To: design. From: engineering manager. Project kick-off.

Small bottling plants still unload empty glass by hand. We will build them a bottle layer depalletizer: a travelling portal that takes one layer at a time off a pallet and sets it on a belt table. We expect to sell 30 a year. Build cost should stay under €28,000.

**Load**
- Pallet 1,200 x 1,000 x 144 mm, stacks up to 2,100 mm high, a loose sheet between layers. The operator removes the sheets.
- First bottle: 62 mm diameter, 330 mm tall, open neck of 28 mm above a shoulder that ends at 245 mm. A layer is 16 rows of 19, rows 63 mm apart.
- Payload 150 kg. Wider row spacings must be possible later without a new machine.

**Duty:** 40 layers an hour, one operator, two shifts.

**Fit**
- The customer's conveyor is 1,600 mm wide and 1,100 mm above the floor. Its middle lies 80 mm toward the operator from the pallet's middle.
- Floor space 3.6 x 2.7 m, ceiling 3.3 m. The floor takes anchors.
- Machine mass below 800 kg without load.
- Supply: 400 V three-phase, 1.8 kW at most, and 6 bar air.

**Use and safety**
- Wet floor, washing down, glass splinters.
- There is no room for a fence. EN ISO 12100 and EN 60204-1 apply.
- Loss of air or power must not drop the layer, let go of bottles or leave the portal rolling.
- Someone will pull on the handle with 500 N and lean on the operator's side guide rail with 300 N. Neither may bend permanently.

**Our means:** an ordinary packaging-machine builder. We have machining, welding, sheet-metal and sawing capacity and an assembly hall with a crane. Regional suppliers offer castings, mouldings, forgings, extrusions, printing and coatings. Drives, pneumatics and controls come from catalogues.

**Design reasoning**

**Holding 304 open bottles**

A layer holds 16 x 19 = 304 bottles, so 150 kg is 4.8 N for each. The mouths are open, which rules out suction. A frame that squeezes the layer from outside must carry 1,470 N by friction at the edge, and the bottles inside hang only on their neighbours. Sweeping the layer off sideways needs a table or pallet that rises to every layer.

I grip each neck. Between rows of necks there is 63 - 28 = 35 mm. A flat inflatable tube of 23 mm enters with 6 mm to spare on each side, and 17 tubes serve 16 rows. At 0.6 bar, over a patch of 20 x 40 mm, a neck is pressed with 48 N from each side. A friction coefficient of 0.06 then holds it, and wet rubber on glass should give several times that.

The 6 mm is tight, so the pallet guide has slotted anchor holes that set the rows between the tubes. That works only if layers lie alike on every pallet, so their scatter must be measured before release. Notched combs set the tube carriers' pitch. For another bottle we change combs and landing bars, not the head.

The head hangs on four rods and can rise 20 mm on them. When its polypropylene landing bars meet the mouths, a sensor at each rod sees the head lift. The descent slows to 50 mm/s for the last 100 mm.

**Getting it up and down**

The lowest mouths stand at 144 + 330 = 474 mm. I give the lift 2,000 mm, which puts the landing bars anywhere from 420 to 2,420 mm.

Two long air cylinders would need something to keep them level. I use two 10B-1 chains on one 35 mm cross shaft of C45. I budget 155 kg for carriage and head, so the drive lifts 305 x 9.81 = 3.0 kN. Half of that, on a sprocket radius of 43.2 mm, twists the 2 m of shaft between the sprockets by 0.011 rad. One side lags by 0.5 mm.

At 210 mm/s the load takes 630 W, or 840 W ahead of a worm reducer of 75% efficiency. A 0.75 kW motor fails and 1.1 kW does it: 7.5 N m x 30 x 0.75 / 0.0432 m = 3.9 kN. The motor's spring brake gives 10 x 30 = 300 N m at the shaft against a load of 130 N m. An overspeed catch at the shaft's other end holds if the reducer fails.

The room settles where the motor goes. Standing on its reducer, it would reach 2,840 + 112 + 330 + 48 = 3,330 mm and hit the ceiling. In line with the shaft it would make the machine about 2,740 mm wide. It hangs below the reducer, behind the far upright.

Each upright is a lipped channel, 180 x 70 mm, folded from 4 mm sheet. A rolled channel of 180 mm weighs about twice as much per metre. Acetal rollers run inside the uprights on eccentric bushes, so play is set with a spanner.

**Crossing to the table**

The portal travels 1,440 mm. That sets the layer down with its edge 140 mm beyond the table's tail shaft. The portal's cross member runs under the table, between its legs, so the pallet side stays open.

A cylinder with the full stroke, lying behind the cross member, would be at least 1,600 mm long when closed and would stretch the machine to about 4.5 m. A geared motor needs another inverter, an encoder and a brake, and the cost aim speaks against those. I put a 50 mm cylinder of 425 mm stroke on a lever of 340 to 1,200 mm. It pulls 990 N. At the pallet station, the weakest place, the cylinder's arm is 266 mm and the lever's is 960 mm, which leaves 274 N. Rolling takes about 50 N of that. The remaining 224 N accelerates the loaded portal, which I put at 575 kg, at 0.39 m/s².

Shock absorbers in the wheel bars meet stops at the track ends and set the stations. A spring-applied brake of 1,600 N on the cylinder's rod gives 1,600 x 340 / 1,200 = 453 N at the portal. From 300 mm/s it stops in about 50 mm, plus its reaction time.

The near wheels are grooved and follow a rib on the track. The far ones are plain, so an error in track spacing cannot jam them.

**The table**

Between its shafts the table is nearly square, 1,724 mm long under a 1,615 mm mat. A fabric belt of that shape is hard to keep straight. A hinged acetal mat on sprockets cannot wander, and its own slack tensions it.

With 150 kg of bottles held back on it, I count 0.25 x 9.81 x (150 + 40 + 150 + 40) = 930 N for bed, return run and slipping glass. On a pitch radius of 89 mm that is 83 N m. A 0.12 kW motor through 300:1 gives 110 N m and runs the mat at 2.6 m/min. A limiter slips at 160 N m.

**Making 30 a year**

At this volume no die or mould pays. Nearly everything is laser-cut and folded sheet, or sawn tube and bar drilled in jigs, TIG-welded and passivated or brushed. It is stainless 304 because of the washing. Wheels and axles are 303, which turns faster.

The carriage is S235, powder-coated red. People should see it move, and under paint stainless would only add cost. Rollers are turned from acetal. Motors, bearings, chains, mat, tubes, valves and cabinet are bought.

**Cables, assembly and service**

The cabinet hangs on the table's far side. Cables and air reach the portal along the lever, with a slack arch at its tip, and the head by a loop between two clamps. Only one hose and one signal cable make that last step, because valve, regulator and manifold ride on the head.

Tracks come first, then the base on its wheels. The table stand goes over the cross member, followed by lever, cylinder and table top. Head and carriage are built on a bench and lowered between the uprights before the crossbeam closes them in. That needs more than 3.3 m of height, so it happens in our hall and not at the customer's. Chains and lift drive follow. Later, the side rollers and chain fixings are reached through windows in the carriage plates.

**Check against the brief**

- Payload 150 kg: met by the lift drive, 3.9 kN against 3.0 kN. The grip is to be tested on wet glass.
- Stack 2,100 mm: met. The side cheeks hang 52 mm below the landing bars and the limit switch trips 45 mm before the buffer, so the empty head passes over stacks of up to 2,320 mm.
- 40 layers an hour: the lowest layer takes about 40 s of the 90 s, 11.5 s of it filling and emptying tubes. To be tested with an operator, as is wear over two shifts.
- Conveyor: met, with the mat's top at 1,101 mm, 1,615 mm wide and 80 mm off the pallet's middle.
- Space: met, at about 3.25 x 2.40 m and 2.93 m high.
- Mass: budgeted at 645 kg, but the pieces may add up to about 730 kg. To be weighed.
- Supply: met. With the lift at its 0.84 kW, the table motor at full load, 0.04 kW for the inverter and 0.1 kW for controls it takes 0.84 / 0.8 + 0.12 / 0.6 + 0.04 + 0.1 = about 1.4 kW of the 1.8 kW. Cylinder, ejector and grip valve are chosen for 6 bar.
- Wider rows: provided for by combs and spare clamp holes, to be tested.
- Washing down: not shown yet. Stainless steel and plastics stand it, but plain chains and sprockets would rust, and a bare filter fan is only IP54. So the lift has zinc-coated chains, which break at 22 kN and carry 1.5 kN each, on stainless sprockets. The fan sits in the cabinet's free side wall, and fan and outlet filter have hose-proof hoods to IP56. This costs more, and the chains need oil after washing. The hoods throttle the air. At half the fan's 25 m³/h, about 80 W of heat (inverter 40, braking resistor 20, the rest 20) warms it by 80 / (12.5 / 3,600 x 1,200) = 19 K. The cabinet's temperature and the wear of the unhardened sprockets are to be tested. The motors' IP class and the seals of wheel and roller bearings have yet to be specified.
- Wet floor and splinters: tracks and wheels are stainless, but splinters can jam the wheels or the lever's roller in its open channel. Wipers are needed and not in the model yet.
- Loss of air or power: spring brakes hold lift and travel, and a check valve keeps the tubes full. To be tested. But one burst hose on the head empties all 17 tubes through their shared manifold, so each needs a shut-off valve, which is still missing.
- No fence: travel and lift run only while two controls are held. The assessment to both standards is still to be done.
- Handle, 500 N: at the tube's end 500 x 305 / 2,780 = 55 MPa, where 304 yields at about 210 MPa. Bracket and welds are to be tested.
- Guide rail, 300 N: the rail sees 173 MPa and a post at most 300 x 124 / 277 = 134 MPa across its upper hole, both below that yield, so neither should stay bent. The thin table wall behind the posts is to be tested. The rail can spring in by up to 30 mm, because I keep posts away from the operator. If that can knock bottles over, it needs a middle post; this stays open.
- Cost: not costed, so the €28,000 stays unproven until the parts list is priced. The air-driven travel, the lack of tooling and the painted carriage serve it.

Two more weak spots remain. The cylinder pushes 75 mm above the lever's middle, so the lever twists and its tip sags. I leave 17.5 mm under the tip's screw for that; the sag itself is still to be calculated. On the pallet side the wheels stand only 315 mm ahead of the load, so tipping with the head at the top must be calculated for a stop on the shock absorbers, then tested.

design.py (build123d, millimetres) builds the pieces and their assembly, and ends with product, the parts list, where each made piece names the folder of its shop programs. Its other words: bodies: what moves as one, the first standing still; joins: how the copies of a body hold; joints: a tree, each at 0 in the pose drawn; stops: copies that meet at the end of a range; loops: pins that close a linkage; couples: gears, screws, belts and cables; followers: pushed along until they touch; cables: drawn only; order: each copy with the way it comes from, and how far; show: about six seconds of the product at work; stands: false if it is held, hung or bolted down; mounted: what a wall, door or bench holds; along: threaded on before the wire is fixed; beside: lies by the product; yearly: how many are made in a year; spec: the ratings, loads, sizes and flows of such a product; drives: what moves each axis; tools: tool points with their payload; tolerances: datums, sizes and fits that matter, by piece. Part 1 of 5:

FILE: design.py
"""Bottle layer depalletizer: a portal on floor tracks lifts a layer by its necks and sets it on a belt table.

X runs along the tracks, Y across the portal, Z up. The origin is on the floor under the middle of the pallet.
"""

import math

from build123d import *


UP, DOWN, RIGHT, LEFT, BACK, FRONT = (0, 0, 1), (0, 0, -1), (1, 0, 0), (-1, 0, 0), (0, 1, 0), (0, -1, 0)
SIGNS = (-1, 1)
BEND_R = {1.5: 1.5, 2: 2, 3: 4, 4: 5, 5: 6.5, 6: 9}  # inside radius by sheet thickness
PITCH = {4: 0.7, 5: 0.8, 6: 1, 8: 1.25, 10: 1.5, 12: 1.75, 16: 2}  # ISO 261 coarse
CORE = {4: 3.3, 5: 4.2, 6: 5, 8: 6.8, 10: 8.5, 12: 10.2, 16: 14}
CLEAR = {4: 4.5, 5: 5.5, 6: 6.6, 8: 9, 10: 11, 12: 13.5}  # ISO 273 medium
SUNK_HEAD_D = 11.2  # ISO 10642 M5
LEAD_IN = 0.5
SLIP = 0.1
FOLD_PLAY = 0.4  # a side, where a folded piece straddles another
RAW_PLAY = 0.5  # in all, on the raw faces of a hollow section
CRUSH_D, CRUSH_WALL, CRUSH_HOLE = 16, 2.5, 16.25  # sleeves that keep an M10 screw from crushing a hollow section

# Load
PALLET_W, PALLET_L, PALLET_H = 1000, 1200, 144
BOTTLE_D, BOTTLE_H, NECK_D, SHOULDER_Z, NECK_Z = 62, 330, 28, 205, 245
ROW_PITCH, ROWS, BOTTLES_IN_ROW, SHEET_T = 63, 16, 19, 3
LAYER_Z = [PALLET_H + k * (BOTTLE_H + SHEET_T) for k in range(3)]

# Axes
TRAVEL, LIFT_DOWN, LIFT_UP = 1440, 720, 1280
FLOAT, WALL_STROKE = 20, 6

# Portal base
BAR_W, BAR_H, BAR_WALL, BAR_Y, BAR_Z = 80, 120, 3, 1060, 82
BAR_X0, CAP_T = -920, 8
BAR_X1 = 380
BAR_TOP = BAR_Z + BAR_H / 2
BAR_PORTS, BAR_PORT_D = (-60, 20, 68), 20
TIE_W, TIE_X = 60, -885
TIE_L = 2 * BAR_Y - BAR_W
WHEEL_X = (-800, 315)  # the loaded portal, head at the top, stands at 10 degrees
WHEEL_D, WHEEL_W, WHEEL_WEB_D, WHEEL_SLOT_L, WHEEL_SLOT_R = 80, 50, 41, 96, 7
WHEEL_BEARING = (20, 28.6, 47, 14)  # 6204: bore, inner ring, outside, width
WHEEL_SEAT_D = 46.98
BAR_INSIDE = BAR_W - 2 * BAR_WALL
AXLE_L = BAR_INSIDE - RAW_PLAY
AXLE_STEPS, AXLE_THREAD = [(19.98, AXLE_L)], 22
SPACER_D, SPACER_BORE, SPACER_L = 27, 20.2, (AXLE_L - WHEEL_W) / 2 - SLIP
END_BUFFER, LIFT_BUFFER = (25, 30), (30, 30)  # diameter, height
BUFFER_STUD, END_BUFFER_Z = 20, 105
ABSORBER_L, ABSORBER_STROKE, ABSORBER_PITCH, PLUNGER_D = 138, 40, 1.5, 8  # the travel buffers are M25 x 1.5 shock absorbers

# Tracks and pallet guide
TRACK_W, TRACK_T, TRACK_Y = 80, 8, 1070
STOP_W, STOP_H, STOP_T, STOP_HOLE_D, STOP_HOLE_Z = 60, 112, 10, 6, 90
TRACK_X0 = BAR_X0 - CAP_T - END_BUFFER[1] - TRAVEL - STOP_T
TRACK_X1 = BAR_X1 + CAP_T + END_BUFFER[1] + STOP_T
TRACK_L, TRACK_X = TRACK_X1 - TRACK_X0, (TRACK_X0 + TRACK_X1) / 2
TRACK_HOLES = [(k * 670, 25) for k in range(-2, 3)]
RIB_W, RIB_H, RIB_L, RIB_PLAY = 10, 6, 2740, 1
RIB_SCREW_X, RIB_SINK = [(k - 4.5) * 300 for k in range(10)], 1  # screwed from below, so that nothing lies in the wheels' way
RIB_HOLE_D, RIB_POSITION = 6, 0.5  # the track's holes for the rib and their zone of position; one jig drills both bars
AXLE_Z = TRACK_T + WHEEL_D / 2
GUIDE_X, GUIDE_L, GUIDE_H, GUIDE_FOOT, GUIDE_T = -PALLET_W / 2, 1900, 100, 50, 3
GUIDE_HOLES, GUIDE_SLOT_L = [(-30, y) for y in (-800, 0, 800)], 26  # the slots set the bottle rows between the tubes
WING_T, WING_H, WING_Y, WING_ROOT = 6, 90, PALLET_L / 2 + 5, 115
WING_L, WING_FLARE, WING_FOOT_W, WING_HOLES = 200, (160, 80), 70, [(100, 40), (310, 95)]

# Uprights
POST_W, POST_D, POST_LIP, POST_T, POST_Y, POST_TOP = 180, 70, 23, 4, 1030, 2915
FOOT_W, FOOT_H, FOOT_RIM, FOOT_T = 480, 403, 40, 4
FOOT_SCREWS = [(s * 45, z) for z in (215, 369, 523) for s in SIGNS]
CABLE_X, GROMMET_D = -62, 14
DUCT_X, DUCT_H, DUCT_T, DUCT_Z = (-77, -47, -23), 13, 1.5, 1763
DUCT_SCREWS = [(-34, 1782 + k * 303) for k in range(4)]
DUCT_SLOTS, DUCT_SLOT = (1860, 2780), (90, 14)
CLIP_SCREW, EARTH_SCREW = (-40, 1467), (-34, 837)
POST_HOLES, POST_HOLE_D = [(70, 944), (70, 1584)], 5
LIFT_GUIDE_W, LIFT_GUIDE_T, LIFT_GUIDE_Z = 25, 4, (350, 2700)  # the side rollers run on it
KEY_HOLE_Z = 1180  # a hex key reaches the screws of the rollers that face the web here, and through the handle's screw holes
LOOP_CLAMP, LOOP_GAP, LOOP_Y, LOOP_Z = (56, 20, 22), 32, 1000, 1290

# Crossbeam and lift drive
BEAM_T, BEAM_SIDE, EAR_H, EAR_Y = 3, 45, 115, 830
BEAM_SCREW_Y, BEAM_SCREW_Z = 995, (2825, 2885)
SHAFT_D, SHAFT_Z, SHAFT_Y0, SHAFT_Y1 = 35, 2840, -1012, 1185
END_PLATE_Y, END_PLATE_T, END_PLATE_FOOT, TOP_BUFFER_Y = 958, 6, 48, 935
CABLE_NOTCH = (-50, 24, 16)  # x, width, depth
CONDUIT_D, CONDUIT_WALL, CONDUIT_L, CONDUIT_Z = 20, 1.5, 1520, 2878
UCF207 = dict(bore=35, side=117, bolts=92, screw=12, flange=15, boss=92, high=34, ring=48, long=44)
UCF206 = dict(bore=30, side=108, bolts=83, screw=10, flange=13, boss=80, high=31, ring=42, long=40)
CHAIN_PITCH, TEETH, CHAIN_SPAN, CHAIN_Y = 15.875, 17, 160.5, 1000  # ISO 606 10B-1; the span in pitches
CHAIN_ROLLER_D, CHAIN_INSIDE, CHAIN_PLATE_T, CHAIN_PLATE_H = 10.16, 9.65, 1.6, 14.7
CHAIN_HALF = CHAIN_INSIDE / 2 + 2 * CHAIN_PLATE_T
SPROCKET_R = CHAIN_PITCH / 2 / math.sin(math.pi / TEETH)
SPROCKET_D, SPROCKET_W, SPROCKET_HUB_D, SPROCKET_L = 93, 9.1, 60, 30
SPROCKET_KEY_Y = CHAIN_Y - 11
IDLER_Z = SHAFT_Z - CHAIN_SPAN * CHAIN_PITCH
IDLER_PLATE, IDLER_SLOT_L, IDLER_RING = (130, 150, 6), 29, (16, 24, 18)
ANCHOR_X, ANCHOR_W, ANCHOR_T, ANCHOR_ROLLERS, ANCHOR_SCREW_GAP = 22, 24, 8, 5, 44
ANCHOR_Z, ANCHOR_H = SHAFT_Z - 101 * CHAIN_PITCH, 84
KEEPER_X, KEEPER_W, KEEPER_T, KEEPER_FOOT, KEEPER_SCREW = 51, 64, 6, 50, 35
CATCH_D, CATCH_L, CATCH_HUB_D, CATCH_HUB_L = 100, 56, 48, 64  # the safety catch is the shaft's near bearing, on the bolts of a UCF 207
ENCODER_D, ENCODER_L, LIFT_MOTOR_Z, LIFT_MOTOR_L = 58, 48, -112, 330
SHAFT_SPACER_D, SHAFT_SPACER_WALL = 42, 3
LIFT_GEAR_Y, LIFT_GEAR_W, LIFT_HOLLOW_L, LIFT_WORM_X, LIFT_GEAR_PCD, LIFT_SPIGOT_D = 1125, 112, 120, -75, 115, 95  # size 75 worm reducer
ARM_L, ARM_ANGLE, ARM_T, ARM_RADII = 210, -40, 6, (72, 32)
ARM_X, ARM_Z = ARM_L * math.cos(math.radians(ARM_ANGLE)), SHAFT_Z + ARM_L * math.sin(math.radians(ARM_ANGLE))
ARM_Y = LIFT_GEAR_Y - LIFT_GEAR_W / 2
LUG_L, LUG_W, LUG_T = 130, 64, 8
TORQUE_SPACER_D, TORQUE_SPACER_L = 40, ARM_Y - ARM_T - POST_Y - LUG_T
END_WASHER_D, END_WASHER_T, END_THREAD = 44, 4, 24
SPROCKET_KEY, CATCH_KEY, LIFT_KEY, TABLE_KEY = (10, 8, 28, 5), (10, 8, 56, 5), (10, 8, 70, 5), (8, 7, 50, 4)  # DIN 6885 A: width, height, length, depth in the shaft

# Carriage
PLATE_W, PLATE_T, PLATE_Y, PLATE_TOP, PLATE_KNEE, PLATE_R = 670, 8, 952, 1445, 1338, 12
TAIL_W, TAIL_Z = 170, 1030
RED_BAR, RED_WALL, RED_X, RED_Z = 40, 3, 4.5 * ROW_PITCH, 1408
RED_FLANGE_X, RED_FLANGE_Z, RED_FLANGE_T = (205, 318), (1324, 1443), 8
RED_SCREWS = [(221, 1340), (301, 1340), (228, 1428)]
SPARE_HOLES = [(141, 1400), (191, 1400), (183, 1431), (279, 1431), (310, 1431), (122, 1340)]
RED_L = 2 * (PLATE_Y - PLATE_T - RED_FLANGE_T)
ROLLER_D, ROLLER_W, ROLLER_SEAT_D, ROLLER_LIP_D, ROLLER_OFF, ECCENTRIC = 62, 16, 31.9, 27, 17, 0.75
ROLLER_BEARING = (12, 18.4, 32, 10)  # 6201
ROLLER_LIP, CIRCLIP_D, CIRCLIP_GROOVE = 2.5, 33.7, 1.3  # DIN 472, 32 x 1.2
CIRCLIP_Z = ROLLER_LIP + ROLLER_BEARING[3]
ROLLER_FACE = ROLLER_OFF + CIRCLIP_Z
BUSH_AF, BUSH_HEX_L, BUSH_STEPS, BUSH_BORE = 17, 14, [(16.5, 5.5), (11.98, 9.8)], 8.2
ROLLER_X, ROLLER_Z = POST_W / 2 - POST_T - ROLLER_D / 2, (1060, 1410)
SIDE_ROLLER_Y, SIDE_ROLLER_Z = POST_Y - POST_T - LIFT_GUIDE_T - ROLLER_D / 2, (1125, 1345)
WEB_X, WEB_T, WEB_W, WEB_END = -18, 8, 60, 28
SIDE_ROLLER_X, SIDE_SPACER_L = WEB_X + ROLLER_OFF + ROLLER_W / 2, 4
SPANNER_WINDOW, KEEPER_WINDOW = (42, 60), (34, 90)  # side rollers and chain are reached from the head's side
STRIKER_W, STRIKER_T, STRIKER_L = 40, 10, 26
REST_T, REST_W, REST_BUFFER_Y = 15, 36, 939
REST_Z = TAIL_Z - LIFT_DOWN - LIFT_BUFFER[1]
END_PLATE_Z = PLATE_TOP + LIFT_UP + LIFT_BUFFER[1]

# Gripping head
FRAME_W, FRAME_H, FRAME_WALL, FRAME_X, FRAME_Y, FRAME_Z = 30, 60, 3, 580, 645, 1255
FRAME_TOP = FRAME_Z + FRAME_H
CROSS_L, SIDE_L = 2 * FRAME_X + FRAME_W, 2 * FRAME_Y + FRAME_W + 10
SLEEVE_D, SLEEVE_L, SLEEVE_Z, LINER = 36, 40, 1282, (20, 23)
LINER_PRESS = 0.06  # a bush's oversize in its seat
LINER_L, SLEEVE_BORE = 10, 22  # a short liner lets any side of the head rise by the whole float
HANGER_Y = FRAME_Y + (FRAME_W + SLEEVE_D) / 2
HANGER_STEPS = [(16, 54), (13, 6), (19.4, 57), (26, 46)]  # the play takes up the sag of the carriage bars; the nuts level the head and are not drawn tight
HANGER_Z = RED_Z - RED_BAR / 2 - sum(length for _, length in HANGER_STEPS)
CARRIER, CARRIER_WALL = 30, 1.5
TUBE_X = [(k - ROWS / 2) * ROW_PITCH for k in range(ROWS + 1)]
TUBE_L, TUBE_H, TUBE_Z, TUBE_FLAT, TUBE_STUD_Y, TUBE_STEM_Y = 1680, 100, 1135, 23, 560, -130
TUBE_FULL, TUBE_FREE = ROW_PITCH - NECK_D + 0.6, 54  # pressed on the necks; swollen beyond them
WALL_L, WALL_H, WALL_T = 1210, 72, 11
CLAMP_RAIL_H, CLAMP_RAIL_WALL, CLAMP_RAIL_L = 20, 2, 1120
PASS_D, CLAMP_SLEEVE_D, CLAMP_SLEEVE_WALL = 12.5, 12, 1.5  # sleeves and stud collars pass the inner walls
PAD_W, PAD_T, PAD_SQUEEZE, CLAMP_WASHER = 24, 10, 2, (8.4, 21, 4)
CLAMP_Z = FRAME_Z - CARRIER - PAD_T + PAD_SQUEEZE - CLAMP_RAIL_H
CLAMP_SLEEVE_L = FRAME_TOP - FRAME_WALL - CLAMP_Z
CLAMP_X, CLAMP_STEP = [k * ROW_PITCH for k in (-7.5, -2.5, 2.5, 7.5)], 22
CLAMP_HOLES = [x + k * CLAMP_STEP for x in CLAMP_X for k in (-1, 0, 1)]  # at any wider row pitch one of each three lies between two carriers
LANDING_X, LANDING_T, LANDING_L, LANDING_TONGUE_Y = 4.5 * ROW_PITCH, 12, 1200, 655
COMB_L, COMB_H, COMB_T, COMB_TOOTH, COMB_PLAY, KNOB_X, KNOB_NUT_D = 1080, 70, 3, 22, 0.8, 400, 9
CHEEK_X, CHEEK_L, CHEEK_T, CHEEK_Z, CHEEK_LIP = TUBE_X[-1] + TUBE_FREE / 2, 1700, 3, (1088, 1188), 22
GUSSET_Y, GUSSET_H, GUSSET_W, GUSSET_WINGS, GUSSET_T = (-560, 0, 560), 94, (30, 100), (18, 65), 3
MANIFOLD, MANIFOLD_WALL, MANIFOLD_L, MANIFOLD_CAP_T = 30, 3, 1140, 3
MANIFOLD_Z = FRAME_TOP + MANIFOLD / 2
INLET_X, RELIEF_X, PRESSURE_X = 440, -90, -170
SOCKET_D, SOCKET_T, SOCKET_PORT = 26, 10, 12
VALVE_X, VALVE_Z, VALVE_STAND, VALVE_SCREW_GAP = 175, 1445, (90, 150, 4), 50
EXHAUST_PORT = (-26, -22, 15)  # of the grip valve
TOUCH_X, TOUCH_Z, TOUCH_GAP, TOUCH_D, TOUCH_TAB = 245, 1385, 3, 18, (36, 95, 5)  # at each hanger a sensor looks at the side of the carriage bar
SENSOR_BOX, SENSOR_BOX_Z = (80, 40, 30), 1375

# Handle and controls
HANDLE_D, HANDLE_WALL, HANDLE_L, HANDLE_Y = 45, 2, 760, -1122
BRACKET_W, BRACKET_T, BRACKET_Z, BRACKET_REACH, BRACKET_CORNER = 150, 5, 1066, 115, 22
BOX, BOX_D, BOX_LID, BOX_Z = 170, 120, 18, 1195
HANDLE_Z = BOX_Z - BRACKET_T - HANDLE_D / 2
STAY_W, STAY_T, STAY_ANGLE = 50, 10, 45
STAY_L = (-HANDLE_Y - POST_Y - BRACKET_T) / math.cos(math.radians(STAY_ANGLE)) - HANDLE_D / 2
HANDLE_SCREWS = [(s * 56, z) for z in (1092, 1150) for s in SIGNS]
BOX_MID = BOX_Z + BOX / 2
BOX_SCREWS, BOX_CABLE_Z = [(s * 35, t * 65) for s in SIGNS for t in SIGNS], 1320
LID_SCREWS = [(s * 73, t * 73) for s in SIGNS for t in SIGNS]
SELECTORS = [(-32, 30), (32, 30), (-32, -34), (32, -34)]
CABINET, CABINET_X, CABINET_Z, CABINET_OFF = (400, 500, 155), -1705, 825, 8  # on the table's far side
CABINET_SCREWS = [(s * 170, z) for s in SIGNS for z in (45, 210)]
CABINET_GLANDS = [(-40, 45), (-25, 88), (-110, 50), (-185, 45), (-200, 85), (-162, 85)]  # height and depth: lift motor, portal, table motor, mains, signals, stop
CABINET_VENTS, VENT_D = [(LEFT, (-CABINET[0] / 2, -15, 70)), (RIGHT, (CABINET[0] / 2, 150, 70))], 92
EARTH_STUD = (-40, -210)
DOOR_SCREWS = [(s * 186, t * 236) for s in SIGNS for t in SIGNS]
RAIL_Z, RAIL_SCREW_X = (110, -110), 165  # EN 60715 rails
JUNCTION_X, JUNCTION_Z, JUNCTION = 42, 1653, (110, 178, 70)
SWITCH_Z, SIDE_SCREW_Y, SWITCH_SCREW_GAP = (443, 2707), 1002, 60  # they trip 30 and 45 before the buffers, and slide 6 each way
AIR_UNIT_Z, AIR_SCREW_GAP = 1620, 150

# Table
TABLE_Y0, TABLE_Y1, TABLE_X0, TABLE_X1 = -910, 750, -2630, -685
TABLE_Y, TABLE_W = (TABLE_Y0 + TABLE_Y1) / 2, TABLE_Y1 - TABLE_Y0
SIDE_T, SIDE_Z0, SIDE_Z1, SIDE_FOOT, SIDE_CORNER = 3, 845, 1075, 62, 82
INSIDE_W = TABLE_W - 2 * SIDE_T
DRIVE_X, BELT_AXIS_Z = -2520, 1005
BELT_T, BELT_W, BELT_PITCH, BELT_LINKS, BELT_SLACK = 12.7, 1615, 25.4, 158, 6
BELT_WHEEL_W, BELT_TOOTH, BELT_LANE, BELT_WHEELS_A_SHAFT = 30, (22, 12, 5), 164, 9  # a tooth's count, width, height
BELT_WHEEL_Y = [(k - BELT_WHEELS_A_SHAFT // 2) * BELT_LANE for k in range(BELT_WHEELS_A_SHAFT)]
BELT_R = (BELT_PITCH / math.sin(math.pi / BELT_TOOTH[0]) + BELT_T) / 2  # the hinges lie on the pitch circle
BELT_TOP = BELT_AXIS_Z + BELT_R
TAIL_X = DRIVE_X + round(((BELT_LINKS - BELT_TOOTH[0]) * BELT_PITCH - BELT_SLACK) / 2)
SAG_X, SAG_FOOT = (-2440, -1680), 19  # the slack hangs here and tensions the mat; the sides' feet are cut back for it
BELT_HUB = (76, 33, 24)  # diameter, reach, set screw
BED_PLATE_T, BED_PLATE_H, BED_PLATE_X, BED_INSET, BED_MID_X, PAIR_GAP = 10, 116, (-57, 226), 179, -1650, 48
BED_X = (DRIVE_X + BED_INSET, BED_MID_X, TAIL_X - BED_INSET)
BED_TUBE, BED_WALL, BED_L = 40, 2, INSIDE_W - 2 * BED_PLATE_T
RUNNER, RUNNER_WALL, RUNNER_L, RUNNER_Y = 20, 2, 1670, [(k - 4.5) * BELT_LANE for k in range(10)]
STRIP_T, STRIP_W, STRIP_LIP, STRIP_SCREW_X, STRIP_SINK, RIVET_NUT_D = 12, 27, 10, 795, 2, 7
RUNNER_TOP = BELT_TOP - BELT_T - STRIP_T
BED_Z = RUNNER_TOP - RUNNER - BED_TUBE / 2
SQUARE, SQUARE_WALL, SQUARE_L = 40, 4, 1600
STUB_SEAT_D, STUB_SEAT_L = 34, 85  # drilled into the tube's ends
STUB_STEPS = [(STUB_SEAT_D - 0.05, 80), (38, 12), (29.98, 58)]
DRIVE_STUB_STEPS = [*STUB_STEPS[:2], (29.98, 67), (24.98, 91)]
TABLE_GEAR_Y, TABLE_HOLLOW_L, TABLE_WORM_X, TABLE_GEAR_FOOT = -1005, 92, 50, 92  # size 50 worm reducer
TORQUE_W, TORQUE_T, TORQUE_DROP, TORQUE_REACH = 80, 5, 50, 125
TORQUE_BUSH_D, TORQUE_BUSH_T, TORQUE_NECK_D, TORQUE_SLEEVE_D = 40, 8, 26, 14  # rubber lets the reducer follow its shaft
RETURN_D, RETURN_X = 25, (-1650, -1125)
RETURN_Z = BELT_AXIS_Z - BELT_R - RETURN_D / 2
COVER_RIM, COVER_SCREW_IN = 34, 18
TAIL_COVER_Z, TAIL_COVER_SCREWS, OUT_COVER_Z, POST_SCREW_Z = 853, (869, 1040), 950, (1005, 1045)
SIDE_HOLES = [(-1700, 1058), (-1614, 1058), (-1700, 871), (-1614, 871), (-1349, 1058), (-934, 939), (-934, 877)]
TRANSFER_W, TRANSFER_DROP, TRANSFER_T, TRANSFER_NOSE, TRANSFER_BEVEL = 88, 60, 2, 0.5, 15
TRANSFER_Z = BELT_TOP - 1.2  # the mat dips 0.9 between two teeth
TRANSFER_SCREW_Y, TRANSFER_SCREW_Z, TRANSFER_SLOT_L = [k * 380 for k in range(-2, 3)], 1057, 12
FENCE_H, FENCE_T, FENCE_Z, FENCE_Y, FAR_FENCE_X = 20, 15, 1169, 675, (-2500, -890)
FENCE_POST_W, FENCE_POST_T, FENCE_POST_Z, FENCE_POST_X = 35, 8, 988, (TABLE_X0 + COVER_SCREW_IN, -878)
NEAR_FENCE_L = FENCE_POST_X[1] - FENCE_POST_X[0] + FENCE_POST_W
ROD_D, SADDLE_Z, SADDLE_GAP, SADDLE_H, SADDLE_FOOT_T = 14, 1055, 36, 23, 8
FAR_CLAMP_X = (BED_X[0], -2000, BED_X[2])
ROD_Z, ROD_L, REACH_ROD_L, CROSS_OFF = 1030, 170, 200, 18
ELBOW_H, ELBOW_L, ELBOW_R = 84, 105, 25
LEG, LEG_WALL, LEG_Z, LEG_X, LEG_Y = 50, 3, (120, 640), (-2500, -715), (-881, 721)
LEG_HOLES, LEG_BOLTS = [350 + 50 * k for k in range(6)], (500, 600)
LEG_WASHER = (10.5, 20, 2)  # ISO 7089 M10; it bridges the slot
SHOE_T, SHOE_RIM, SHOE_Z, SHOE_SLOT, SOLE_T = 3, 30, 465, (490, 750), 10
STRETCHER, STRETCHER_WALL, STRETCHER_Z = 40, 2, 235
END_STRETCHER_WALL, POST_SADDLE_L, POST_SADDLE_H, POST_SADDLE_T = 4, 100, 28, 4  # they take the cylinder's thrust
SHELF_L, SHELF_H, SHELF_T, SHELF_Z, STRUT_D, STRUT_X = 530, 80, 5, 435, 10, -2110
SHELF_X, SHELF_Y = LEG_X[0] + LEG / 2, LEG_Y[1] - STRUT_D / 2
TRAVEL_VALVE_X, INLET_BOX_X, INLET_BOX = -2390, -2210, (130, 74, 55)
BRAKE_VALVE_X, SHELF_EARTH = -2040, (-2297, 412)
SHELF_HOLES = (-2126, -2090)
# Isolator, stop button, main air valve and service unit, on the far side and in reach from beyond the track's end
SIDE_UNITS, SWITCH_BOX = [(-2460, 898), (-2365, 898), (-2280, 940), (-2140, 940)], (80, 80, 70)

# Travel drive
LEVER_L, CRANK_L, LEVER_W, LEVER_H, LEVER_WALL, LEVER_END = 1200, 340, 50, 30, 3, 25
SWING = math.degrees(math.asin(TRAVEL / 2 / LEVER_L))
PIVOT = Vector(TIE_X - TRAVEL / 2, -800)
LEVER_WAY = Vector(math.sin(math.radians(SWING)), math.cos(math.radians(SWING)))
CRANK_OFF, ROD_BLOCK_L, ROD_BLOCK_T = 37, 85, 20
ROD_EYE = PIVOT + LEVER_WAY * CRANK_L + LEVER_WAY.cross(Vector(UP)) * CRANK_OFF
LEVER_TIP, REAR_EYE = PIVOT + LEVER_WAY * LEVER_L, Vector(LEG_X[0], -470)
CYLINDER_ANGLE = math.degrees(math.atan2((ROD_EYE - REAR_EYE).Y, (ROD_EYE - REAR_EYE).X))
CYLINDER_Z, EYE_D, EYE_W, CYLINDER_CAP, CYLINDER_X0 = 310, 16, 21, 36, 27  # ISO 15552, bore 50
STROKE, STROKE_SPARE = 425, 7.5  # at each station the piston stands in its cushion
TIE_ROD_GAP, ROD_BRAKE_L, ROD_BRAKE_SEAT = 46.5, 78, 57
CYLINDER_X1 = CYLINDER_X0 + 106 + STROKE
HUB_H, CLEVIS_W, CLEVIS_T = 36, 70, 6
PIN_STEPS = [(16, 24), (13, 5), (19.95, STRETCHER + 2 * CLEVIS_T + RAW_PLAY), (30, 6)]  # the nut seats on the shoulder and leaves the fork open
CHANNEL_T, CHANNEL_H, CHANNEL_L, CHANNEL_PLAY = 3, 40, 340, 1
CHANNEL_Y = (LEVER_TIP.Y + PIVOT.Y + LEVER_L) / 2
TIP_POST_STEPS, TIP_THREAD = [(25, 22)], 12  # the roller stands high in its channel and clears the floor when the lever sags
POST_THREAD = 18
REAR_POST_STEPS = [(36, CYLINDER_Z - EYE_W / 2 - STRETCHER_Z - STRETCHER / 2 - POST_SADDLE_T), (15.95, EYE_W + 0.2)]
ROD_POST_STEPS = [(36, CYLINDER_Z - EYE_W / 2 - STRETCHER_Z - LEVER_H / 2 - ROD_BLOCK_T), (15.95, EYE_W + 0.2)]
IDLER_POST_STEPS = [(22, POST_Y - POST_T - IDLER_PLATE[2] - CHAIN_Y - IDLER_RING[2] / 2), (15.98, IDLER_RING[2] - 0.2)]


# ---------------------------------------------------------------- sketches and features

ON_BASE, UNDER_FACE = (Align.CENTER, Align.CENTER, Align.MIN), (Align.CENTER, Align.CENTER, Align.MAX)


def at(x, y, z, way=UP, x_way=None):
    """A place whose Z points that way; on a wall its Y points up."""
    return Location(Plane((x, y, z), x_dir=x_way or {RIGHT: BACK, LEFT: FRONT, BACK: LEFT}.get(way, RIGHT), z_dir=way))


def tube_section(width, height, wall):
    """EN 10219 hollow section."""
    with BuildSketch(mode=Mode.PRIVATE) as section:
        RectangleRounded(width, height, 2 * wall)
        RectangleRounded(width - 2 * wall, height - 2 * wall, wall, mode=Mode.SUBTRACT)
    return section.sketch


def outline(points, radii=()):
    """A face through the points, with a radius at each corner that is given one."""
    turning = sum(a[0] * b[1] - b[0] * a[1] for a, b in zip(points, [*points[1:], points[0]]))
    with BuildSketch(mode=Mode.PRIVATE) as face:
        Polygon(*(points if turning > 0 else points[::-1]), align=None)
        for point, radius in zip(points, radii):
            if radius:
                fillet(face.vertices().sort_by_distance((*point, 0))[0], radius)
    return face.sketch


def folded_section(line, t):
    """The section of a sheet that is folded along its middle line."""
    points = [Vector(*p) for p in line]
    ways = [(b - a).normalized() for a, b in zip(points, points[1:])]
    corners, radii = [], []
    for side in (1, -1):
        for point, before, after in list(zip(points, [ways[0], *ways], [*ways, ways[-1]]))[::side]:
            corner = point + Vector(0, 0, side).cross(before + after) * (t / 2 / (1 + before.dot(after)))
            turn = side * before.cross(after).Z
            corners.append((corner.X, corner.Y))
            radii.append(0 if abs(turn) < 1e-9 else BEND_R[t] + (t if turn < 0 else 0))
    return outline(corners, radii)


def edge_flange(start, end, t, heights):
    """Folds a flange up from the edge of a sheet that lies on XY, to the left of start -> end."""
    a, b, r = Vector(*start), Vector(*end), BEND_R[t]
    along, length = (b - a).normalized(), (b - a).length
    out = along.cross(Vector(UP))
    edge = Plane(a, x_dir=along, z_dir=out)
    revolve(edge * outline([(0, 0), (length, 0), (length, t), (0, t)]), Axis(a + Vector(0, 0, r + t), -along), 90)
    extrude(edge.offset(r) * outline([(0, r + t), (length, r + t), (length, heights[1]), (0, heights[0])]), t)


def stepped(steps, z=0):
    """Radius and height of the corners of a stepped shaft (diameter, length), with a lead-in on every free edge."""
    points, sizes = [], [0, *(d for d, _ in steps), 0]
    for k, (d, length) in enumerate(steps):
        r, c = d / 2, LEAD_IN
        points += [(r - c, z), (r, z + c)] if sizes[k] < d else [(r, z)]
        z += length
        points += [(r, z - c), (r - c, z)] if sizes[k + 2] < d else [(r, z)]
    return points


def shaft_section(steps, z=0):
    points = stepped(steps, z)
    return Plane.XZ * outline([(0, z), *points, (0, points[-1][1])])


def length_of(steps):
    return sum(length for _, length in steps)


def drill(d, depth, way, points):
    """Holes into a face that looks that way."""
    with Locations(*[at(*p, way) for p in points]):
        Cylinder(d / 2, depth, align=UNDER_FACE, mode=Mode.SUBTRACT)


def tap_blind(d, depth, way, point):
    """A blind thread, with its core drilled three pitches deeper."""
    r, floor = CORE[d] / 2, depth + 3 * PITCH[d]
    half = outline([(0, 0), (d / 2, 0), (d / 2, -depth), (r, -depth), (r, -floor), (0, -floor - r / math.tan(math.radians(59)))])
    revolve(at(*point, way) * (Plane.XZ * half), Axis(point, way), mode=Mode.SUBTRACT)


def pierce(d, points):
    """Holes in the sketch in hand."""
    with Locations(*points):
        Circle(d / 2, mode=Mode.SUBTRACT)


def block(xs, ys, zs, radius=0, about=Axis.Z, mode=Mode.ADD):
    """A block between two values on each axis, rounded on the edges along one."""
    solid = Solid.make_box(xs[1] - xs[0], ys[1] - ys[0], zs[1] - zs[0], Plane((xs[0], ys[0], zs[0])))
    add(solid.fillet(radius, solid.edges().filter_by(about)) if radius else solid, mode=mode)


def boss(d, length, way=UP, point=(0, 0, 0)):
    with Locations(at(*point, way)):
        Cylinder(d / 2, length, align=ON_BASE)


def hexagon(flats, z0, z1):
    with BuildSketch(Plane.XY.offset(z0), mode=Mode.PRIVATE) as section:
        RegularPolygon(flats / 2, 6, major_radius=False)
    extrude(section.sketch, z1 - z0)


def square_of(size, x=0, y=0):
    return [(x + s * size / 2, y + t * size / 2) for s in SIGNS for t in SIGNS]


# ---------------------------------------------------------------- made pieces: stock lengths

def box_tube(width, height, wall, length, vent=True):
    """A length of hollow section along X; one that is welded shut has a vent below."""
    with BuildPart() as tube:
        extrude(Plane.YZ * tube_section(width, height, wall), length / 2, both=True)
        if vent:
            drill(4, wall, DOWN, [(0, 0, -height / 2)])
    return tube.part


def flat_bar(width, height, length):
    with BuildPart() as bar:
        with BuildSketch(Plane.YZ):
            Rectangle(width, height)
        extrude(amount=length / 2, both=True)
    return bar.part


def round_bar(d, length, wall=0):
    with BuildPart() as bar:
        with BuildSketch():
            Circle(d / 2)
            if wall:
                Circle(d / 2 - wall, mode=Mode.SUBTRACT)
        extrude(amount=length)
    return bar.part


def ring(d, bore, length):
    with BuildPart() as turned:
        with BuildSketch():
            Circle(d / 2)
            Circle(bore / 2, mode=Mode.SUBTRACT)
        extrude(amount=length)
        chamfer(turned.edges().filter_by(GeomType.CIRCLE), LEAD_IN)
    return turned.part


def pivot_post(steps, thread=POST_THREAD):
    """A post that is welded on by its foot and tapped M8 at its tip."""
    with BuildPart() as post:
        revolve(shaft_section(steps), Axis.Z)
        tap_blind(8, thread, UP, (0, 0, length_of(steps)))
    return post.part


# ---------------------------------------------------------------- tracks and pallet guide

RIB_SINK_D = SUNK_HEAD_D + 2 * RIB_SINK


def make_track():
    with BuildPart() as track:
        with BuildSketch():
            Rectangle(TRACK_L, TRACK_W)
        extrude(amount=TRACK_T / 2, both=True)
        with Locations(*[(x, y, TRACK_T / 2) for x, y in TRACK_HOLES]):
            CounterSinkHole(CLEAR[8] / 2, 9, counter_sink_angle=90)  # ISO 10642 M8
        with Locations(*[at(x, BAR_Y - TRACK_Y, -TRACK_T / 2, DOWN) for x in RIB_SCREW_X]):
            CounterSinkHole(RIB_HOLE_D / 2, RIB_SINK_D / 2, counter_sink_angle=90)
    return track.part


def make_track_rib():
    with BuildPart() as rib:
        add(flat_bar(RIB_W, RIB_H, RIB_L))
        drill(5, RIB_H, UP, [(x, 0, RIB_H / 2) for x in RIB_SCREW_X])
    return rib.part


def make_track_stop():
    with BuildPart() as stop:
        extrude(outline([(-STOP_W / 2, STOP_H), (STOP_W / 2, STOP_H), (STOP_W / 2, 0), (-STOP_W / 2, 0)], (4, 4)), STOP_T)
        drill(STOP_HOLE_D, STOP_T, UP, [(0, STOP_HOLE_Z, STOP_T)])
    return stop.part


def anchor_slots(points, t):
    with BuildSketch(mode=Mode.PRIVATE) as slots:
        with Locations(*points):
            SlotOverall(GUIDE_SLOT_L, CLEAR[12])
    extrude(slots.sketch, t, mode=Mode.SUBTRACT)


def make_pallet_guide():
    m = GUIDE_T / 2
    with BuildPart() as guide:
        extrude(Plane.XZ * folded_section([(-GUIDE_FOOT, m), (-m, m), (-m, GUIDE_H)], GUIDE_T), GUIDE_L / 2, both=True)
        anchor_slots(GUIDE_HOLES, GUIDE_T)
    return guide.part


def make_guide_wing():
    """Its flared end funnels the pallet to the middle."""
    m, (reach, flare) = WING_T / 2, WING_FLARE
    with BuildPart() as wing:
        extrude(folded_section([(m, WING_ROOT), (m, m), (WING_L, m), (WING_L + reach, m + flare)], WING_T), WING_H / 2, both=True)
    return wing.part


def make_wing_foot():
    """Lies under a wing from end to end and anchors it to the floor."""
    m, (reach, flare) = WING_T / 2, WING_FLARE
    edge = [(0, m), (WING_L, m), (WING_L + reach, m + flare)]
    with BuildPart() as foot:
        extrude(outline([*edge, *((x, y + WING_FOOT_W) for x, y in edge[::-1])], (0, 0, 0, 8, 8)), WING_T)
        anchor_slots(WING_HOLES, WING_T)
    return foot.part


# ---------------------------------------------------------------- portal base

def make_wheel_bar():
    with BuildPart() as bar:
        extrude(Plane.YZ.offset(BAR_X0) * tube_section(BAR_W, BAR_H, BAR_WALL), BAR_X1 - BAR_X0)
        with BuildSketch(Plane.XY.offset(-BAR_H / 2)):
            with Locations(*[(x, 0) for x in WHEEL_X]):
                RectangleRounded(WHEEL_SLOT_L, BAR_INSIDE, WHEEL_SLOT_R)
        extrude(amount=2 * BAR_WALL, mode=Mode.SUBTRACT)
        drill(10.2, BAR_W, BACK, [(x, BAR_W / 2, AXLE_Z - BAR_Z) for x in WHEEL_X])
        drill(BAR_PORT_D, BAR_W, BACK, [(x, BAR_W / 2, 10) for x in BAR_PORTS])
    return bar.part


def make_bar_cap():
    with BuildPart() as cap:
        with BuildSketch():
            RectangleRounded(BAR_W, BAR_H, 2 * BAR_WALL)
            pierce(END_BUFFER[0], [(0, END_BUFFER_Z - BAR_Z)])
        extrude(amount=CAP_T)
    return cap.part


def make_base_tie():
    return box_tube(TIE_W, BAR_H, BAR_WALL, TIE_L)


def make_roller_channel():
    m, x = CHANNEL_T / 2, (ROLLER_D + CHANNEL_PLAY + CHANNEL_T) / 2
    with BuildPart() as channel:
        extrude(Plane.XZ * folded_section([(-x, CHANNEL_H), (-x, m), (x, m), (x, CHANNEL_H)], CHANNEL_T), CHANNEL_L / 2, both=True)
    return channel.part


def wheel(grooved):
    with BuildPart() as tread:
        Cylinder(WHEEL_D / 2, WHEEL_W)
        for way in (UP, DOWN):
            drill(WHEEL_SEAT_D, WHEEL_BEARING[3], way, [(0, 0, way[2] * WHEEL_W / 2)])
        Hole(WHEEL_WEB_D / 2)
        rims = tread.edges().filter_by(GeomType.CIRCLE).group_by(Axis.Z)
        chamfer(rims[0] + rims[-1], LEAD_IN)
        if grooved:
            with BuildSketch(Plane.XZ):
                with Locations((WHEEL_D / 2, 0)):
                    Rectangle(2 * (RIB_H + RIB_PLAY), RIB_W + RIB_PLAY)
            revolve(axis=Axis.Z, mode=Mode.SUBTRACT)
    return tread.part


def make_grooved_wheel():
    return wheel(True)


def make_plain_wheel():
    return wheel(False)


def make_axle():
    with BuildPart() as axle:
        revolve(shaft_section(AXLE_STEPS), Axis.Z)
        tap_blind(10, AXLE_THREAD, UP, (0, 0, AXLE_L))
        tap_blind(10, AXLE_THREAD, DOWN, (0, 0, 0))
    return axle.part


def make_axle_spacer():
    return ring(SPACER_D, SPACER_BORE, SPACER_L)


def make_foot_plate():
    top, foot = POST_W / 2 - BEND_R[FOOT_T] - FOOT_T, FOOT_W / 2
    with BuildPart() as plate:
        with BuildSketch():
            Polygon((-foot, 0), (foot, 0), (top, FOOT_H), (-top, FOOT_H), align=None)
            pierce(CLEAR[8], [(x, z - BAR_TOP) for x, z in FOOT_SCREWS])
        extrude(amount=FOOT_T)
        edge_flange((foot, 0), (top, FOOT_H), FOOT_T, (FOOT_RIM, FOOT_RIM))
        edge_flange((-top, FOOT_H), (-foot, 0), FOOT_T, (FOOT_RIM, FOOT_RIM))
    return plate.part


# ---------------------------------------------------------------- uprights and crossbeam

def upright(side):
    """A lipped channel that is open toward the head. The origin is on the floor under its outer face."""
    m, x, lip = POST_T / 2, (POST_W - POST_T) / 2, POST_W / 2 - POST_LIP
    line = [(-lip, POST_D - m), (-x, POST_D - m), (-x, m), (x, m), (x, POST_D - m), (lip, POST_D - m)]
    with BuildPart() as post:
        extrude(Plane.XY.offset(BAR_TOP) * folded_section([(u, -side * v) for u, v in line], POST_T), POST_TOP - BAR_TOP)
        with BuildSketch(Plane.XY.offset(POST_TOP)):  # only the web reaches up to the crossbeam
            Rectangle(2 * POST_W, 4 * POST_D)
            Rectangle(POST_W - 24, 4 * POST_T, mode=Mode.SUBTRACT)
        extrude(amount=-5, mode=Mode.SUBTRACT)
        drill(CLEAR[8], POST_T, (0, side, 0), [(u, 0, z) for u, z in FOOT_SCREWS])
        drill(CLEAR[8], POST_W, RIGHT, [(POST_W / 2, side * (BEAM_SCREW_Y - POST_Y), z) for z in BEAM_SCREW_Z])
    return post.part


def make_near_upright():
    with BuildPart() as post:
        add(upright(-1))
        with BuildSketch(Plane.XZ):
            for d, points in ((CLEAR[8], HANDLE_SCREWS), (CLEAR[6], [CLIP_SCREW, EARTH_SCREW]), (4, DUCT_SCREWS + [(x, BOX_MID + z) for x, z in BOX_SCREWS]),
                              (GROMMET_D, [(CABLE_X, BOX_CABLE_Z)]), (POST_HOLE_D, POST_HOLES)):
                with Locations(*points):
                    Circle(d / 2)
            with Locations(*[(CABLE_X, z) for z in DUCT_SLOTS]):
                SlotOverall(*DUCT_SLOT, rotation=90)
        extrude(amount=-POST_T, mode=Mode.SUBTRACT)
    return post.part


def make_far_upright():
    with BuildPart() as post:
        add(upright(1))
        with BuildSketch(Plane.XZ):
            for d, points in ((CLEAR[8], [(s * ROLLER_X, KEY_HOLE_Z) for s in SIGNS]), (4, [(JUNCTION_X + s * 20, JUNCTION_Z) for s in SIGNS]), (GROMMET_D, [(CABLE_X, JUNCTION_Z)])):
                with Locations(*points):
                    Circle(d / 2)
            with Locations((0, POST_TOP)):
                SlotCenterToCenter(2 * (POST_TOP - SHAFT_Z), SHAFT_SPACER_D + 6, rotation=90)
        extrude(amount=POST_T, mode=Mode.SUBTRACT)
        heights = [z + s * gap / 2 for z, gap in (*((z, SWITCH_SCREW_GAP) for z in SWITCH_Z), (AIR_UNIT_Z, AIR_SCREW_GAP)) for s in SIGNS]
        drill(4, POST_T, LEFT, [(-POST_W / 2, SIDE_SCREW_Y - POST_Y, z) for z in heights])
        drill(CLEAR[8], POST_T, RIGHT, [(POST_W / 2, LOOP_Y - POST_Y, LOOP_Z)])
    return post.part


def make_lift_guide():
    return flat_bar(LIFT_GUIDE_W, LIFT_GUIDE_T, LIFT_GUIDE_Z[1] - LIFT_GUIDE_Z[0])


def make_cable_duct():
    m = DUCT_T / 2
    line = [(DUCT_X[0], 0), (DUCT_X[0], m - DUCT_H), (DUCT_X[1], m - DUCT_H), (DUCT_X[1], -m), (DUCT_X[2], -m)]
    with BuildPart() as duct:
        extrude(folded_section(line, DUCT_T), POST_TOP - DUCT_Z)
        drill(CLEAR[4], DUCT_T, BACK, [(x, 0, z - DUCT_Z) for x, z in DUCT_SCREWS])
    return duct.part


def make_buffer_rest():
    with BuildPart() as rest:
        extrude(outline([(-20, -REST_W), (20, -REST_W), (80, -10), (80, 0), (-80, 0), (-80, -10)], (4, 4)), REST_T)
        drill(8, REST_T, UP, [(0, REST_BUFFER_Y - POST_Y + POST_D, REST_T)])
    return rest.part


def make_crossbeam():
    m, x = BEAM_T / 2, (POST_W + BEAM_T) / 2 + FOLD_PLAY
    ear = POST_Y - POST_D
    with BuildPart() as beam:
        extrude(Plane.XZ * folded_section([(-x, -EAR_H), (-x, m), (x, m), (x, -EAR_H)], BEAM_T), POST_Y, both=True)
        extrude(Plane.YZ * outline([(-EAR_Y, -BEAM_SIDE), (EAR_Y, -BEAM_SIDE), (ear, -EAR_H), (-ear, -EAR_H)], (20, 20)), POST_W, both=True, mode=Mode.SUBTRACT)
        drill(CLEAR[8], 2 * POST_W, RIGHT, [(POST_W, s * BEAM_SCREW_Y, z - POST_TOP) for s in SIGNS for z in BEAM_SCREW_Z])
    return beam.part


def make_bearing_plate():
    """Closes the crossbeam and carries a shaft bearing; the origin is on the shaft, in its outer face."""
    m, top, foot = END_PLATE_T / 2, POST_TOP - SHAFT_Z, END_PLATE_Z - SHAFT_Z
    with BuildPart() as plate:
        extrude(Plane.YZ * folded_section([(-m, top), (-m, foot + m), (-END_PLATE_FOOT, foot + m)], END_PLATE_T), POST_W / 2 + FOLD_PLAY, both=True)
        fillet(plate.edges().filter_by(Axis.Y).group_by(Axis.Z)[-1], 5)
        with BuildSketch(Plane.XZ):
            Circle(SHAFT_D / 2 + 4)
            with Locations(*square_of(UCF207["bolts"])):
                Circle(CLEAR[12] / 2)
            with Locations(*[(s * CABLE_NOTCH[0], top) for s in SIGNS]):
                RectangleRounded(CABLE_NOTCH[1], 2 * CABLE_NOTCH[2], 5)
        extrude(amount=END_PLATE_T, mode=Mode.SUBTRACT)
        drill(CLEAR[8], END_PLATE_T, DOWN, [(0, TOP_BUFFER_Y - END_PLATE_Y, foot)])
    return plate.part


def make_conduit():
    return round_bar(CONDUIT_D, CONDUIT_L, CONDUIT_WALL)


# ---------------------------------------------------------------- lift drive

CATCH_Y, CATCH_SCREW = END_PLATE_T + 2 + CATCH_HUB_L / 2 - END_PLATE_Y, (0, CATCH_HUB_D / 2, CATCH_HUB_L / 2 - 5)
SHAFT_KEYS = [(-SPROCKET_KEY_Y, SPROCKET_KEY), (CATCH_Y, CATCH_KEY), (SPROCKET_KEY_Y, SPROCKET_KEY), (LIFT_GEAR_Y, LIFT_KEY)]


def make_cross_shaft():
    """Bright bar h9, with its keyways in line so that both chains run level."""
    with BuildPart() as shaft:
        with BuildSketch(Plane.YZ.offset(SHAFT_Y0)):
            Circle(SHAFT_D / 2)
        extrude(amount=SHAFT_Y1 - SHAFT_Y0)
        for x, (width, _, length, depth) in SHAFT_KEYS:
            with BuildSketch(Plane.XY.offset(SHAFT_D / 2)):
                with Locations((x, 0)):
                    SlotOverall(length, width)
            extrude(amount=-depth, mode=Mode.SUBTRACT)
        tap_blind(10, END_THREAD, RIGHT, (SHAFT_Y1, 0, 0))
    return shaft.part


SHAFT_SPACER_L = LIFT_GEAR_Y - LIFT_HOLLOW_L / 2 - CHAIN_Y - SPROCKET_W / 2


def make_shaft_spacer():
    return round_bar(SHAFT_SPACER_D, SHAFT_SPACER_L, SHAFT_SPACER_WALL)


def make_end_washer():
    with BuildPart() as washer:
        with BuildSketch():
            Circle(END_WASHER_D / 2)
            pierce(CLEAR[10], [(0, 0)])
        extrude(amount=END_WASHER_T)
    return washer.part


def make_torque_arm():
    large, small = ARM_RADII
    lean = math.asin((large - small) / ARM_L)
    u, v = math.sin(lean), math.cos(lean)
    with BuildPart() as arm:
        with BuildSketch():
            Polygon((large * u, -large * v), (ARM_L + small * u, -small * v), (ARM_L + small * u, small * v), (large * u, large * v), align=None)
            Circle(large)
            with Locations((ARM_L, 0)):
                Circle(small)
            pierce(LIFT_SPIGOT_D + 0.5, [(0, 0)])
            pierce(CLEAR[10], [(ARM_L, 0)])
            with PolarLocations(LIFT_GEAR_PCD / 2, 4):
                Circle(CLEAR[8] / 2, mode=Mode.SUBTRACT)
        extrude(amount=ARM_T)
    return arm.part


def eye_plate(length, width, t, hole):
    """A strap with one round end; the origin is in its hole."""
    with BuildPart() as strap:
        with BuildSketch():
            Rectangle(length, width, align=(Align.MAX, Align.CENTER))
            Circle(width / 2)
            pierce(hole, [(0, 0)])
        extrude(amount=t)
    return strap.part


def make_torque_lug():
    return eye_plate(LUG_L, LUG_W, LUG_T, CLEAR[10])


def make_torque_spacer():
    return round_bar(TORQUE_SPACER_D, TORQUE_SPACER_L, (TORQUE_SPACER_D - CLEAR[10]) / 2)


def make_idler_plate():
    """Slides down on two foot screws to tension the chain."""
    width, height, t = IDLER_PLATE
    with BuildPart() as plate:
        with BuildSketch():
            with Locations((0, height / 2 - 35)):
                RectangleRounded(width, height, 8)
            with Locations(*[(x, 0) for x, _ in FOOT_SCREWS[:2]]):
                SlotOverall(IDLER_SLOT_L, CLEAR[8], rotation=90, mode=Mode.SUBTRACT)
        extrude(amount=t)
    return plate.part


def make_idler_post():
    return pivot_post(IDLER_POST_STEPS)


# ---------------------------------------------------------------- carriage

def make_carriage_plate():
    half, tail = PLATE_W / 2, TAIL_W / 2
    side = [(tail, TAIL_Z), (tail, PLATE_KNEE - half + tail), (half, PLATE_KNEE), (half, PLATE_TOP)]
    corners = [(x, z - PLATE_TOP) for x, z in side] + [(-x, z - PLATE_TOP) for x, z in side[::-1]]
    holes = ((8, RED_SCREWS), (CLEAR[8], SPARE_HOLES), (8, [(ROLLER_X, z - ECCENTRIC) for z in ROLLER_Z]))
    with BuildPart() as plate:
        with BuildSketch():
            add(outline(corners, [PLATE_R] * len(corners)))
            with Locations(*[(SIDE_ROLLER_X, z - PLATE_TOP) for z in SIDE_ROLLER_Z]):
                RectangleRounded(*SPANNER_WINDOW, 8, mode=Mode.SUBTRACT)
            with Locations((KEEPER_X, ANCHOR_Z - PLATE_TOP)):
                RectangleRounded(*KEEPER_WINDOW, 5, mode=Mode.SUBTRACT)
        extrude(amount=PLATE_T)
        for d, points in holes:
            drill(d, PLATE_T, UP, [(s * x, z - PLATE_TOP, PLATE_T) for x, z in points for s in SIGNS])
        for d, x in ((CLEAR[8], ANCHOR_X), (8, KEEPER_X + KEEPER_SCREW)):
            drill(d, PLATE_T, UP, [(x, ANCHOR_Z + s * ANCHOR_SCREW_GAP / 2 - PLATE_TOP, PLATE_T) for s in SIGNS])
    return plate.part


def make_striker_pad():
    """With the plate's edge it covers the whole face of a lift buffer."""
    return flat_bar(STRIKER_W, STRIKER_T, STRIKER_L)


def make_roller_web():
    span = SIDE_ROLLER_Z[1] - SIDE_ROLLER_Z[0]
    with BuildPart() as web:
        extrude(outline([(WEB_W, -WEB_END), (WEB_W, span + WEB_END), (0, span + WEB_END), (0, -WEB_END)], (10, 10)), WEB_T)
        drill(8, WEB_T, UP, [(SIDE_ROLLER_Y - PLATE_Y, z - ECCENTRIC, WEB_T) for z in (0, span)])
    return web.part


ANCHOR_L = CHAIN_Y - ANCHOR_T / 2 - PLATE_Y


def make_anchor_block():
    with BuildPart() as spacer:
        with BuildSketch():
            Rectangle(ANCHOR_W - 4, ANCHOR_H - 4)
            pierce(CLEAR[8], [(0, s * ANCHOR_SCREW_GAP / 2) for s in SIGNS])
        extrude(amount=ANCHOR_L)
    return spacer.part

def make_chain_anchor():
    """A comb whose teeth stand between the chain's rollers."""
    line, gap = SPROCKET_R - ANCHOR_X, CHAIN_ROLLER_D + 0.24
    with BuildPart() as comb:
        with BuildSketch():
            with Locations((-ANCHOR_W / 2, 0)):
                Rectangle(ANCHOR_W / 2 + line + 4, ANCHOR_H, align=(Align.MIN, Align.CENTER))
            with Locations((line + gap / 2, 0)):
                with GridLocations(0, CHAIN_PITCH, 1, ANCHOR_ROLLERS):
                    SlotCenterToCenter(gap, gap, mode=Mode.SUBTRACT)
            pierce(8, [(0, s * ANCHOR_SCREW_GAP / 2) for s in SIGNS])
        extrude(amount=ANCHOR_T / 2, both=True)
    return comb.part


def make_chain_keeper():
    """Goes in through the carriage plate's window once the chain lies in the anchor's teeth, and keeps it there."""
    m = KEEPER_T / 2
    with BuildPart() as keeper:
        extrude(folded_section([(m, KEEPER_W), (m, -m), (KEEPER_FOOT, -m)], KEEPER_T), ANCHOR_H / 2, both=True)
        drill(CLEAR[8], KEEPER_T, BACK, [(KEEPER_SCREW, 0, s * ANCHOR_SCREW_GAP / 2) for s in SIGNS])
    return keeper.part


def make_carriage_bar():
    with BuildPart() as bar:
        extrude(Plane.YZ * tube_section(RED_BAR, RED_BAR, RED_WALL), RED_L / 2, both=True)
        drill(CRUSH_HOLE, RED_BAR, UP, [(s * HANGER_Y, 0, RED_BAR / 2) for s in SIGNS])
    return bar.part


def make_bar_sleeve():
    return round_bar(CRUSH_D, RED_BAR, CRUSH_WALL)


def make_bar_flange():
    (x0, x1), (z0, z1) = RED_FLANGE_X, RED_FLANGE_Z
    with BuildPart() as flange:
        with BuildSketch():
            with Locations(((x0 + x1) / 2 - RED_X, (z0 + z1) / 2 - RED_Z)):
                RectangleRounded(x1 - x0, z1 - z0, 8)
            pierce(CLEAR[8], [(x - RED_X, z - RED_Z) for x, z in RED_SCREWS])
        extrude(amount=RED_FLANGE_T / 2, both=True)
    return flange.part


def make_guide_roller():
    with BuildPart() as roller:
        Cylinder(ROLLER_D / 2, ROLLER_W, align=ON_BASE)
        with Locations((0, 0, ROLLER_W)):
            CounterBoreHole(ROLLER_LIP_D / 2, ROLLER_SEAT_D / 2, ROLLER_W - ROLLER_LIP)
        rims = roller.edges().filter_by(GeomType.CIRCLE).group_by(Axis.Z)
        chamfer(rims[0] + rims[-1], LEAD_IN)
        with Locations((0, 0, CIRCLIP_Z)):
            Cylinder(CIRCLIP_D / 2, CIRCLIP_GROOVE, align=ON_BASE, mode=Mode.SUBTRACT)
    return roller.part


def make_eccentric_bush():
    """Turned with a spanner until its roller bears, then locked by the screw."""
    with BuildPart() as bush:
        hexagon(BUSH_AF, 0, BUSH_HEX_L)
        (neck, _), journal = BUSH_STEPS[0], stepped(BUSH_STEPS, BUSH_HEX_L)[2:]
        revolve(Plane.XZ * outline([(0, BUSH_HEX_L), (neck / 2, BUSH_HEX_L), *journal, (0, journal[-1][1])]), Axis.Z)
        with Locations((-ECCENTRIC, 0)):
            Hole(BUSH_BORE / 2)
    return bush.part


def make_hanger_rod():
    with BuildPart() as rod:
        revolve(shaft_section(HANGER_STEPS), Axis.Z)
        tap_blind(10, END_THREAD, UP, (0, 0, length_of(HANGER_STEPS)))
    return rod.part


# ---------------------------------------------------------------- gripping head

def make_hanger_sleeve():
    with BuildPart() as sleeve:
        Cylinder(SLEEVE_D / 2, SLEEVE_L, align=ON_BASE)
        with Locations((0, 0, SLEEVE_L)):
            CounterBoreHole(SLEEVE_BORE / 2, LINER[1] / 2, LINER_L)
        rims = sleeve.edges().filter_by(GeomType.CIRCLE).group_by(Axis.Z)
        chamfer(rims[0] + rims[-1], LEAD_IN)
    return sleeve.part


def frame_cross_tube(outer):
    with BuildPart() as tube:
        extrude(Plane.YZ * tube_section(FRAME_W, FRAME_H, FRAME_WALL), CROSS_L / 2, both=True)
        drill(KNOB_NUT_D, FRAME_WALL, FRONT, [(s * KNOB_X, -FRAME_W / 2, 0) for s in SIGNS])
        if outer:
            drill(CLEAR[8], FRAME_WALL, UP, [(x, 0, FRAME_H / 2) for x in CLAMP_HOLES])
            drill(PASS_D, FRAME_WALL, DOWN, [(x, 0, -FRAME_H / 2) for x in CLAMP_HOLES])
    return tube.part


def make_head_end_tube():
    return frame_cross_tube(True)


def make_head_middle_tube():
    return frame_cross_tube(False)


def make_head_side_tube():
    return box_tube(FRAME_W, FRAME_H, FRAME_WALL, SIDE_L, vent=False)


def make_carrier_bar():
    with BuildPart() as bar:
        extrude(Plane.YZ * tube_section(CARRIER, CARRIER, CARRIER_WALL), SIDE_L / 2, both=True)
        drill(CLEAR[6], CARRIER_WALL, UP, [(s * TUBE_STUD_Y, 0, CARRIER / 2) for s in SIGNS])
        drill(PASS_D, CARRIER_WALL, DOWN, [(s * TUBE_STUD_Y, 0, -CARRIER / 2) for s in SIGNS])
        drill(CLEAR[8], CARRIER, UP, [(TUBE_STEM_Y, 0, CARRIER / 2)])
    return bar.part


def make_clamp_rail():
    with BuildPart() as rail:
        extrude(Plane.YZ * tube_section(FRAME_W, CLAMP_RAIL_H, CLAMP_RAIL_WALL), CLAMP_RAIL_L / 2, both=True)
        drill(PASS_D, CLAMP_RAIL_H, UP, [(x, 0, CLAMP_RAIL_H / 2) for x in CLAMP_HOLES])
    return rail.part


def make_clamp_pad():
    """Rubber of 40 Shore A, drawn unsqueezed. It takes up the hollow sections' tolerances and presses each carrier's end with 300 N."""
    with BuildPart() as pad:
        with BuildSketch():
            Rectangle(CLAMP_RAIL_L, PAD_W)
            pierce(PASS_D, [(x, 0) for x in CLAMP_HOLES])
        extrude(amount=PAD_T)
    return pad.part


def make_landing_bar():
    """A change part: it lands on the mouths of one row, sets the tubes' depth and lifts the head on its hangers."""
    mouths, shoulder = LAYER_Z[2] + BOTTLE_H - FRAME_Z, FRAME_Y - (FRAME_W + RAW_PLAY) / 2
    side = [(LANDING_L / 2, mouths), (shoulder, CLAMP_Z - FRAME_Z), (shoulder, -CARRIER), (LANDING_TONGUE_Y, -CARRIER), (LANDING_TONGUE_Y, 0)]
    radii = (10, 10, 2, 2, 2)
    with BuildPart() as bar:
        extrude(outline([*side, *((-y, z) for y, z in side[::-1])], radii + radii[::-1]), LANDING_T / 2, both=True)
    return bar.part


def make_clamp_sleeve():
    """Takes the bolt's force once the pad is squeezed."""
    return round_bar(CLAMP_SLEEVE_D, CLAMP_SLEEVE_L, CLAMP_SLEEVE_WALL)


def make_sensor_tab():
    """Its slot sets how far the head rises before the contact sensor trips."""
    width, height, t = TOUCH_TAB
    foot = FRAME_TOP - TOUCH_Z
    with BuildPart() as tab:
        with BuildSketch():
            add(outline([(-width / 2, foot + height), (width / 2, foot + height), (width / 2, foot), (-width / 2, foot)], (6, 6)))
            SlotCenterToCenter(12, TOUCH_D + 0.5, rotation=90, mode=Mode.SUBTRACT)
        extrude(amount=t)
    return tab.part
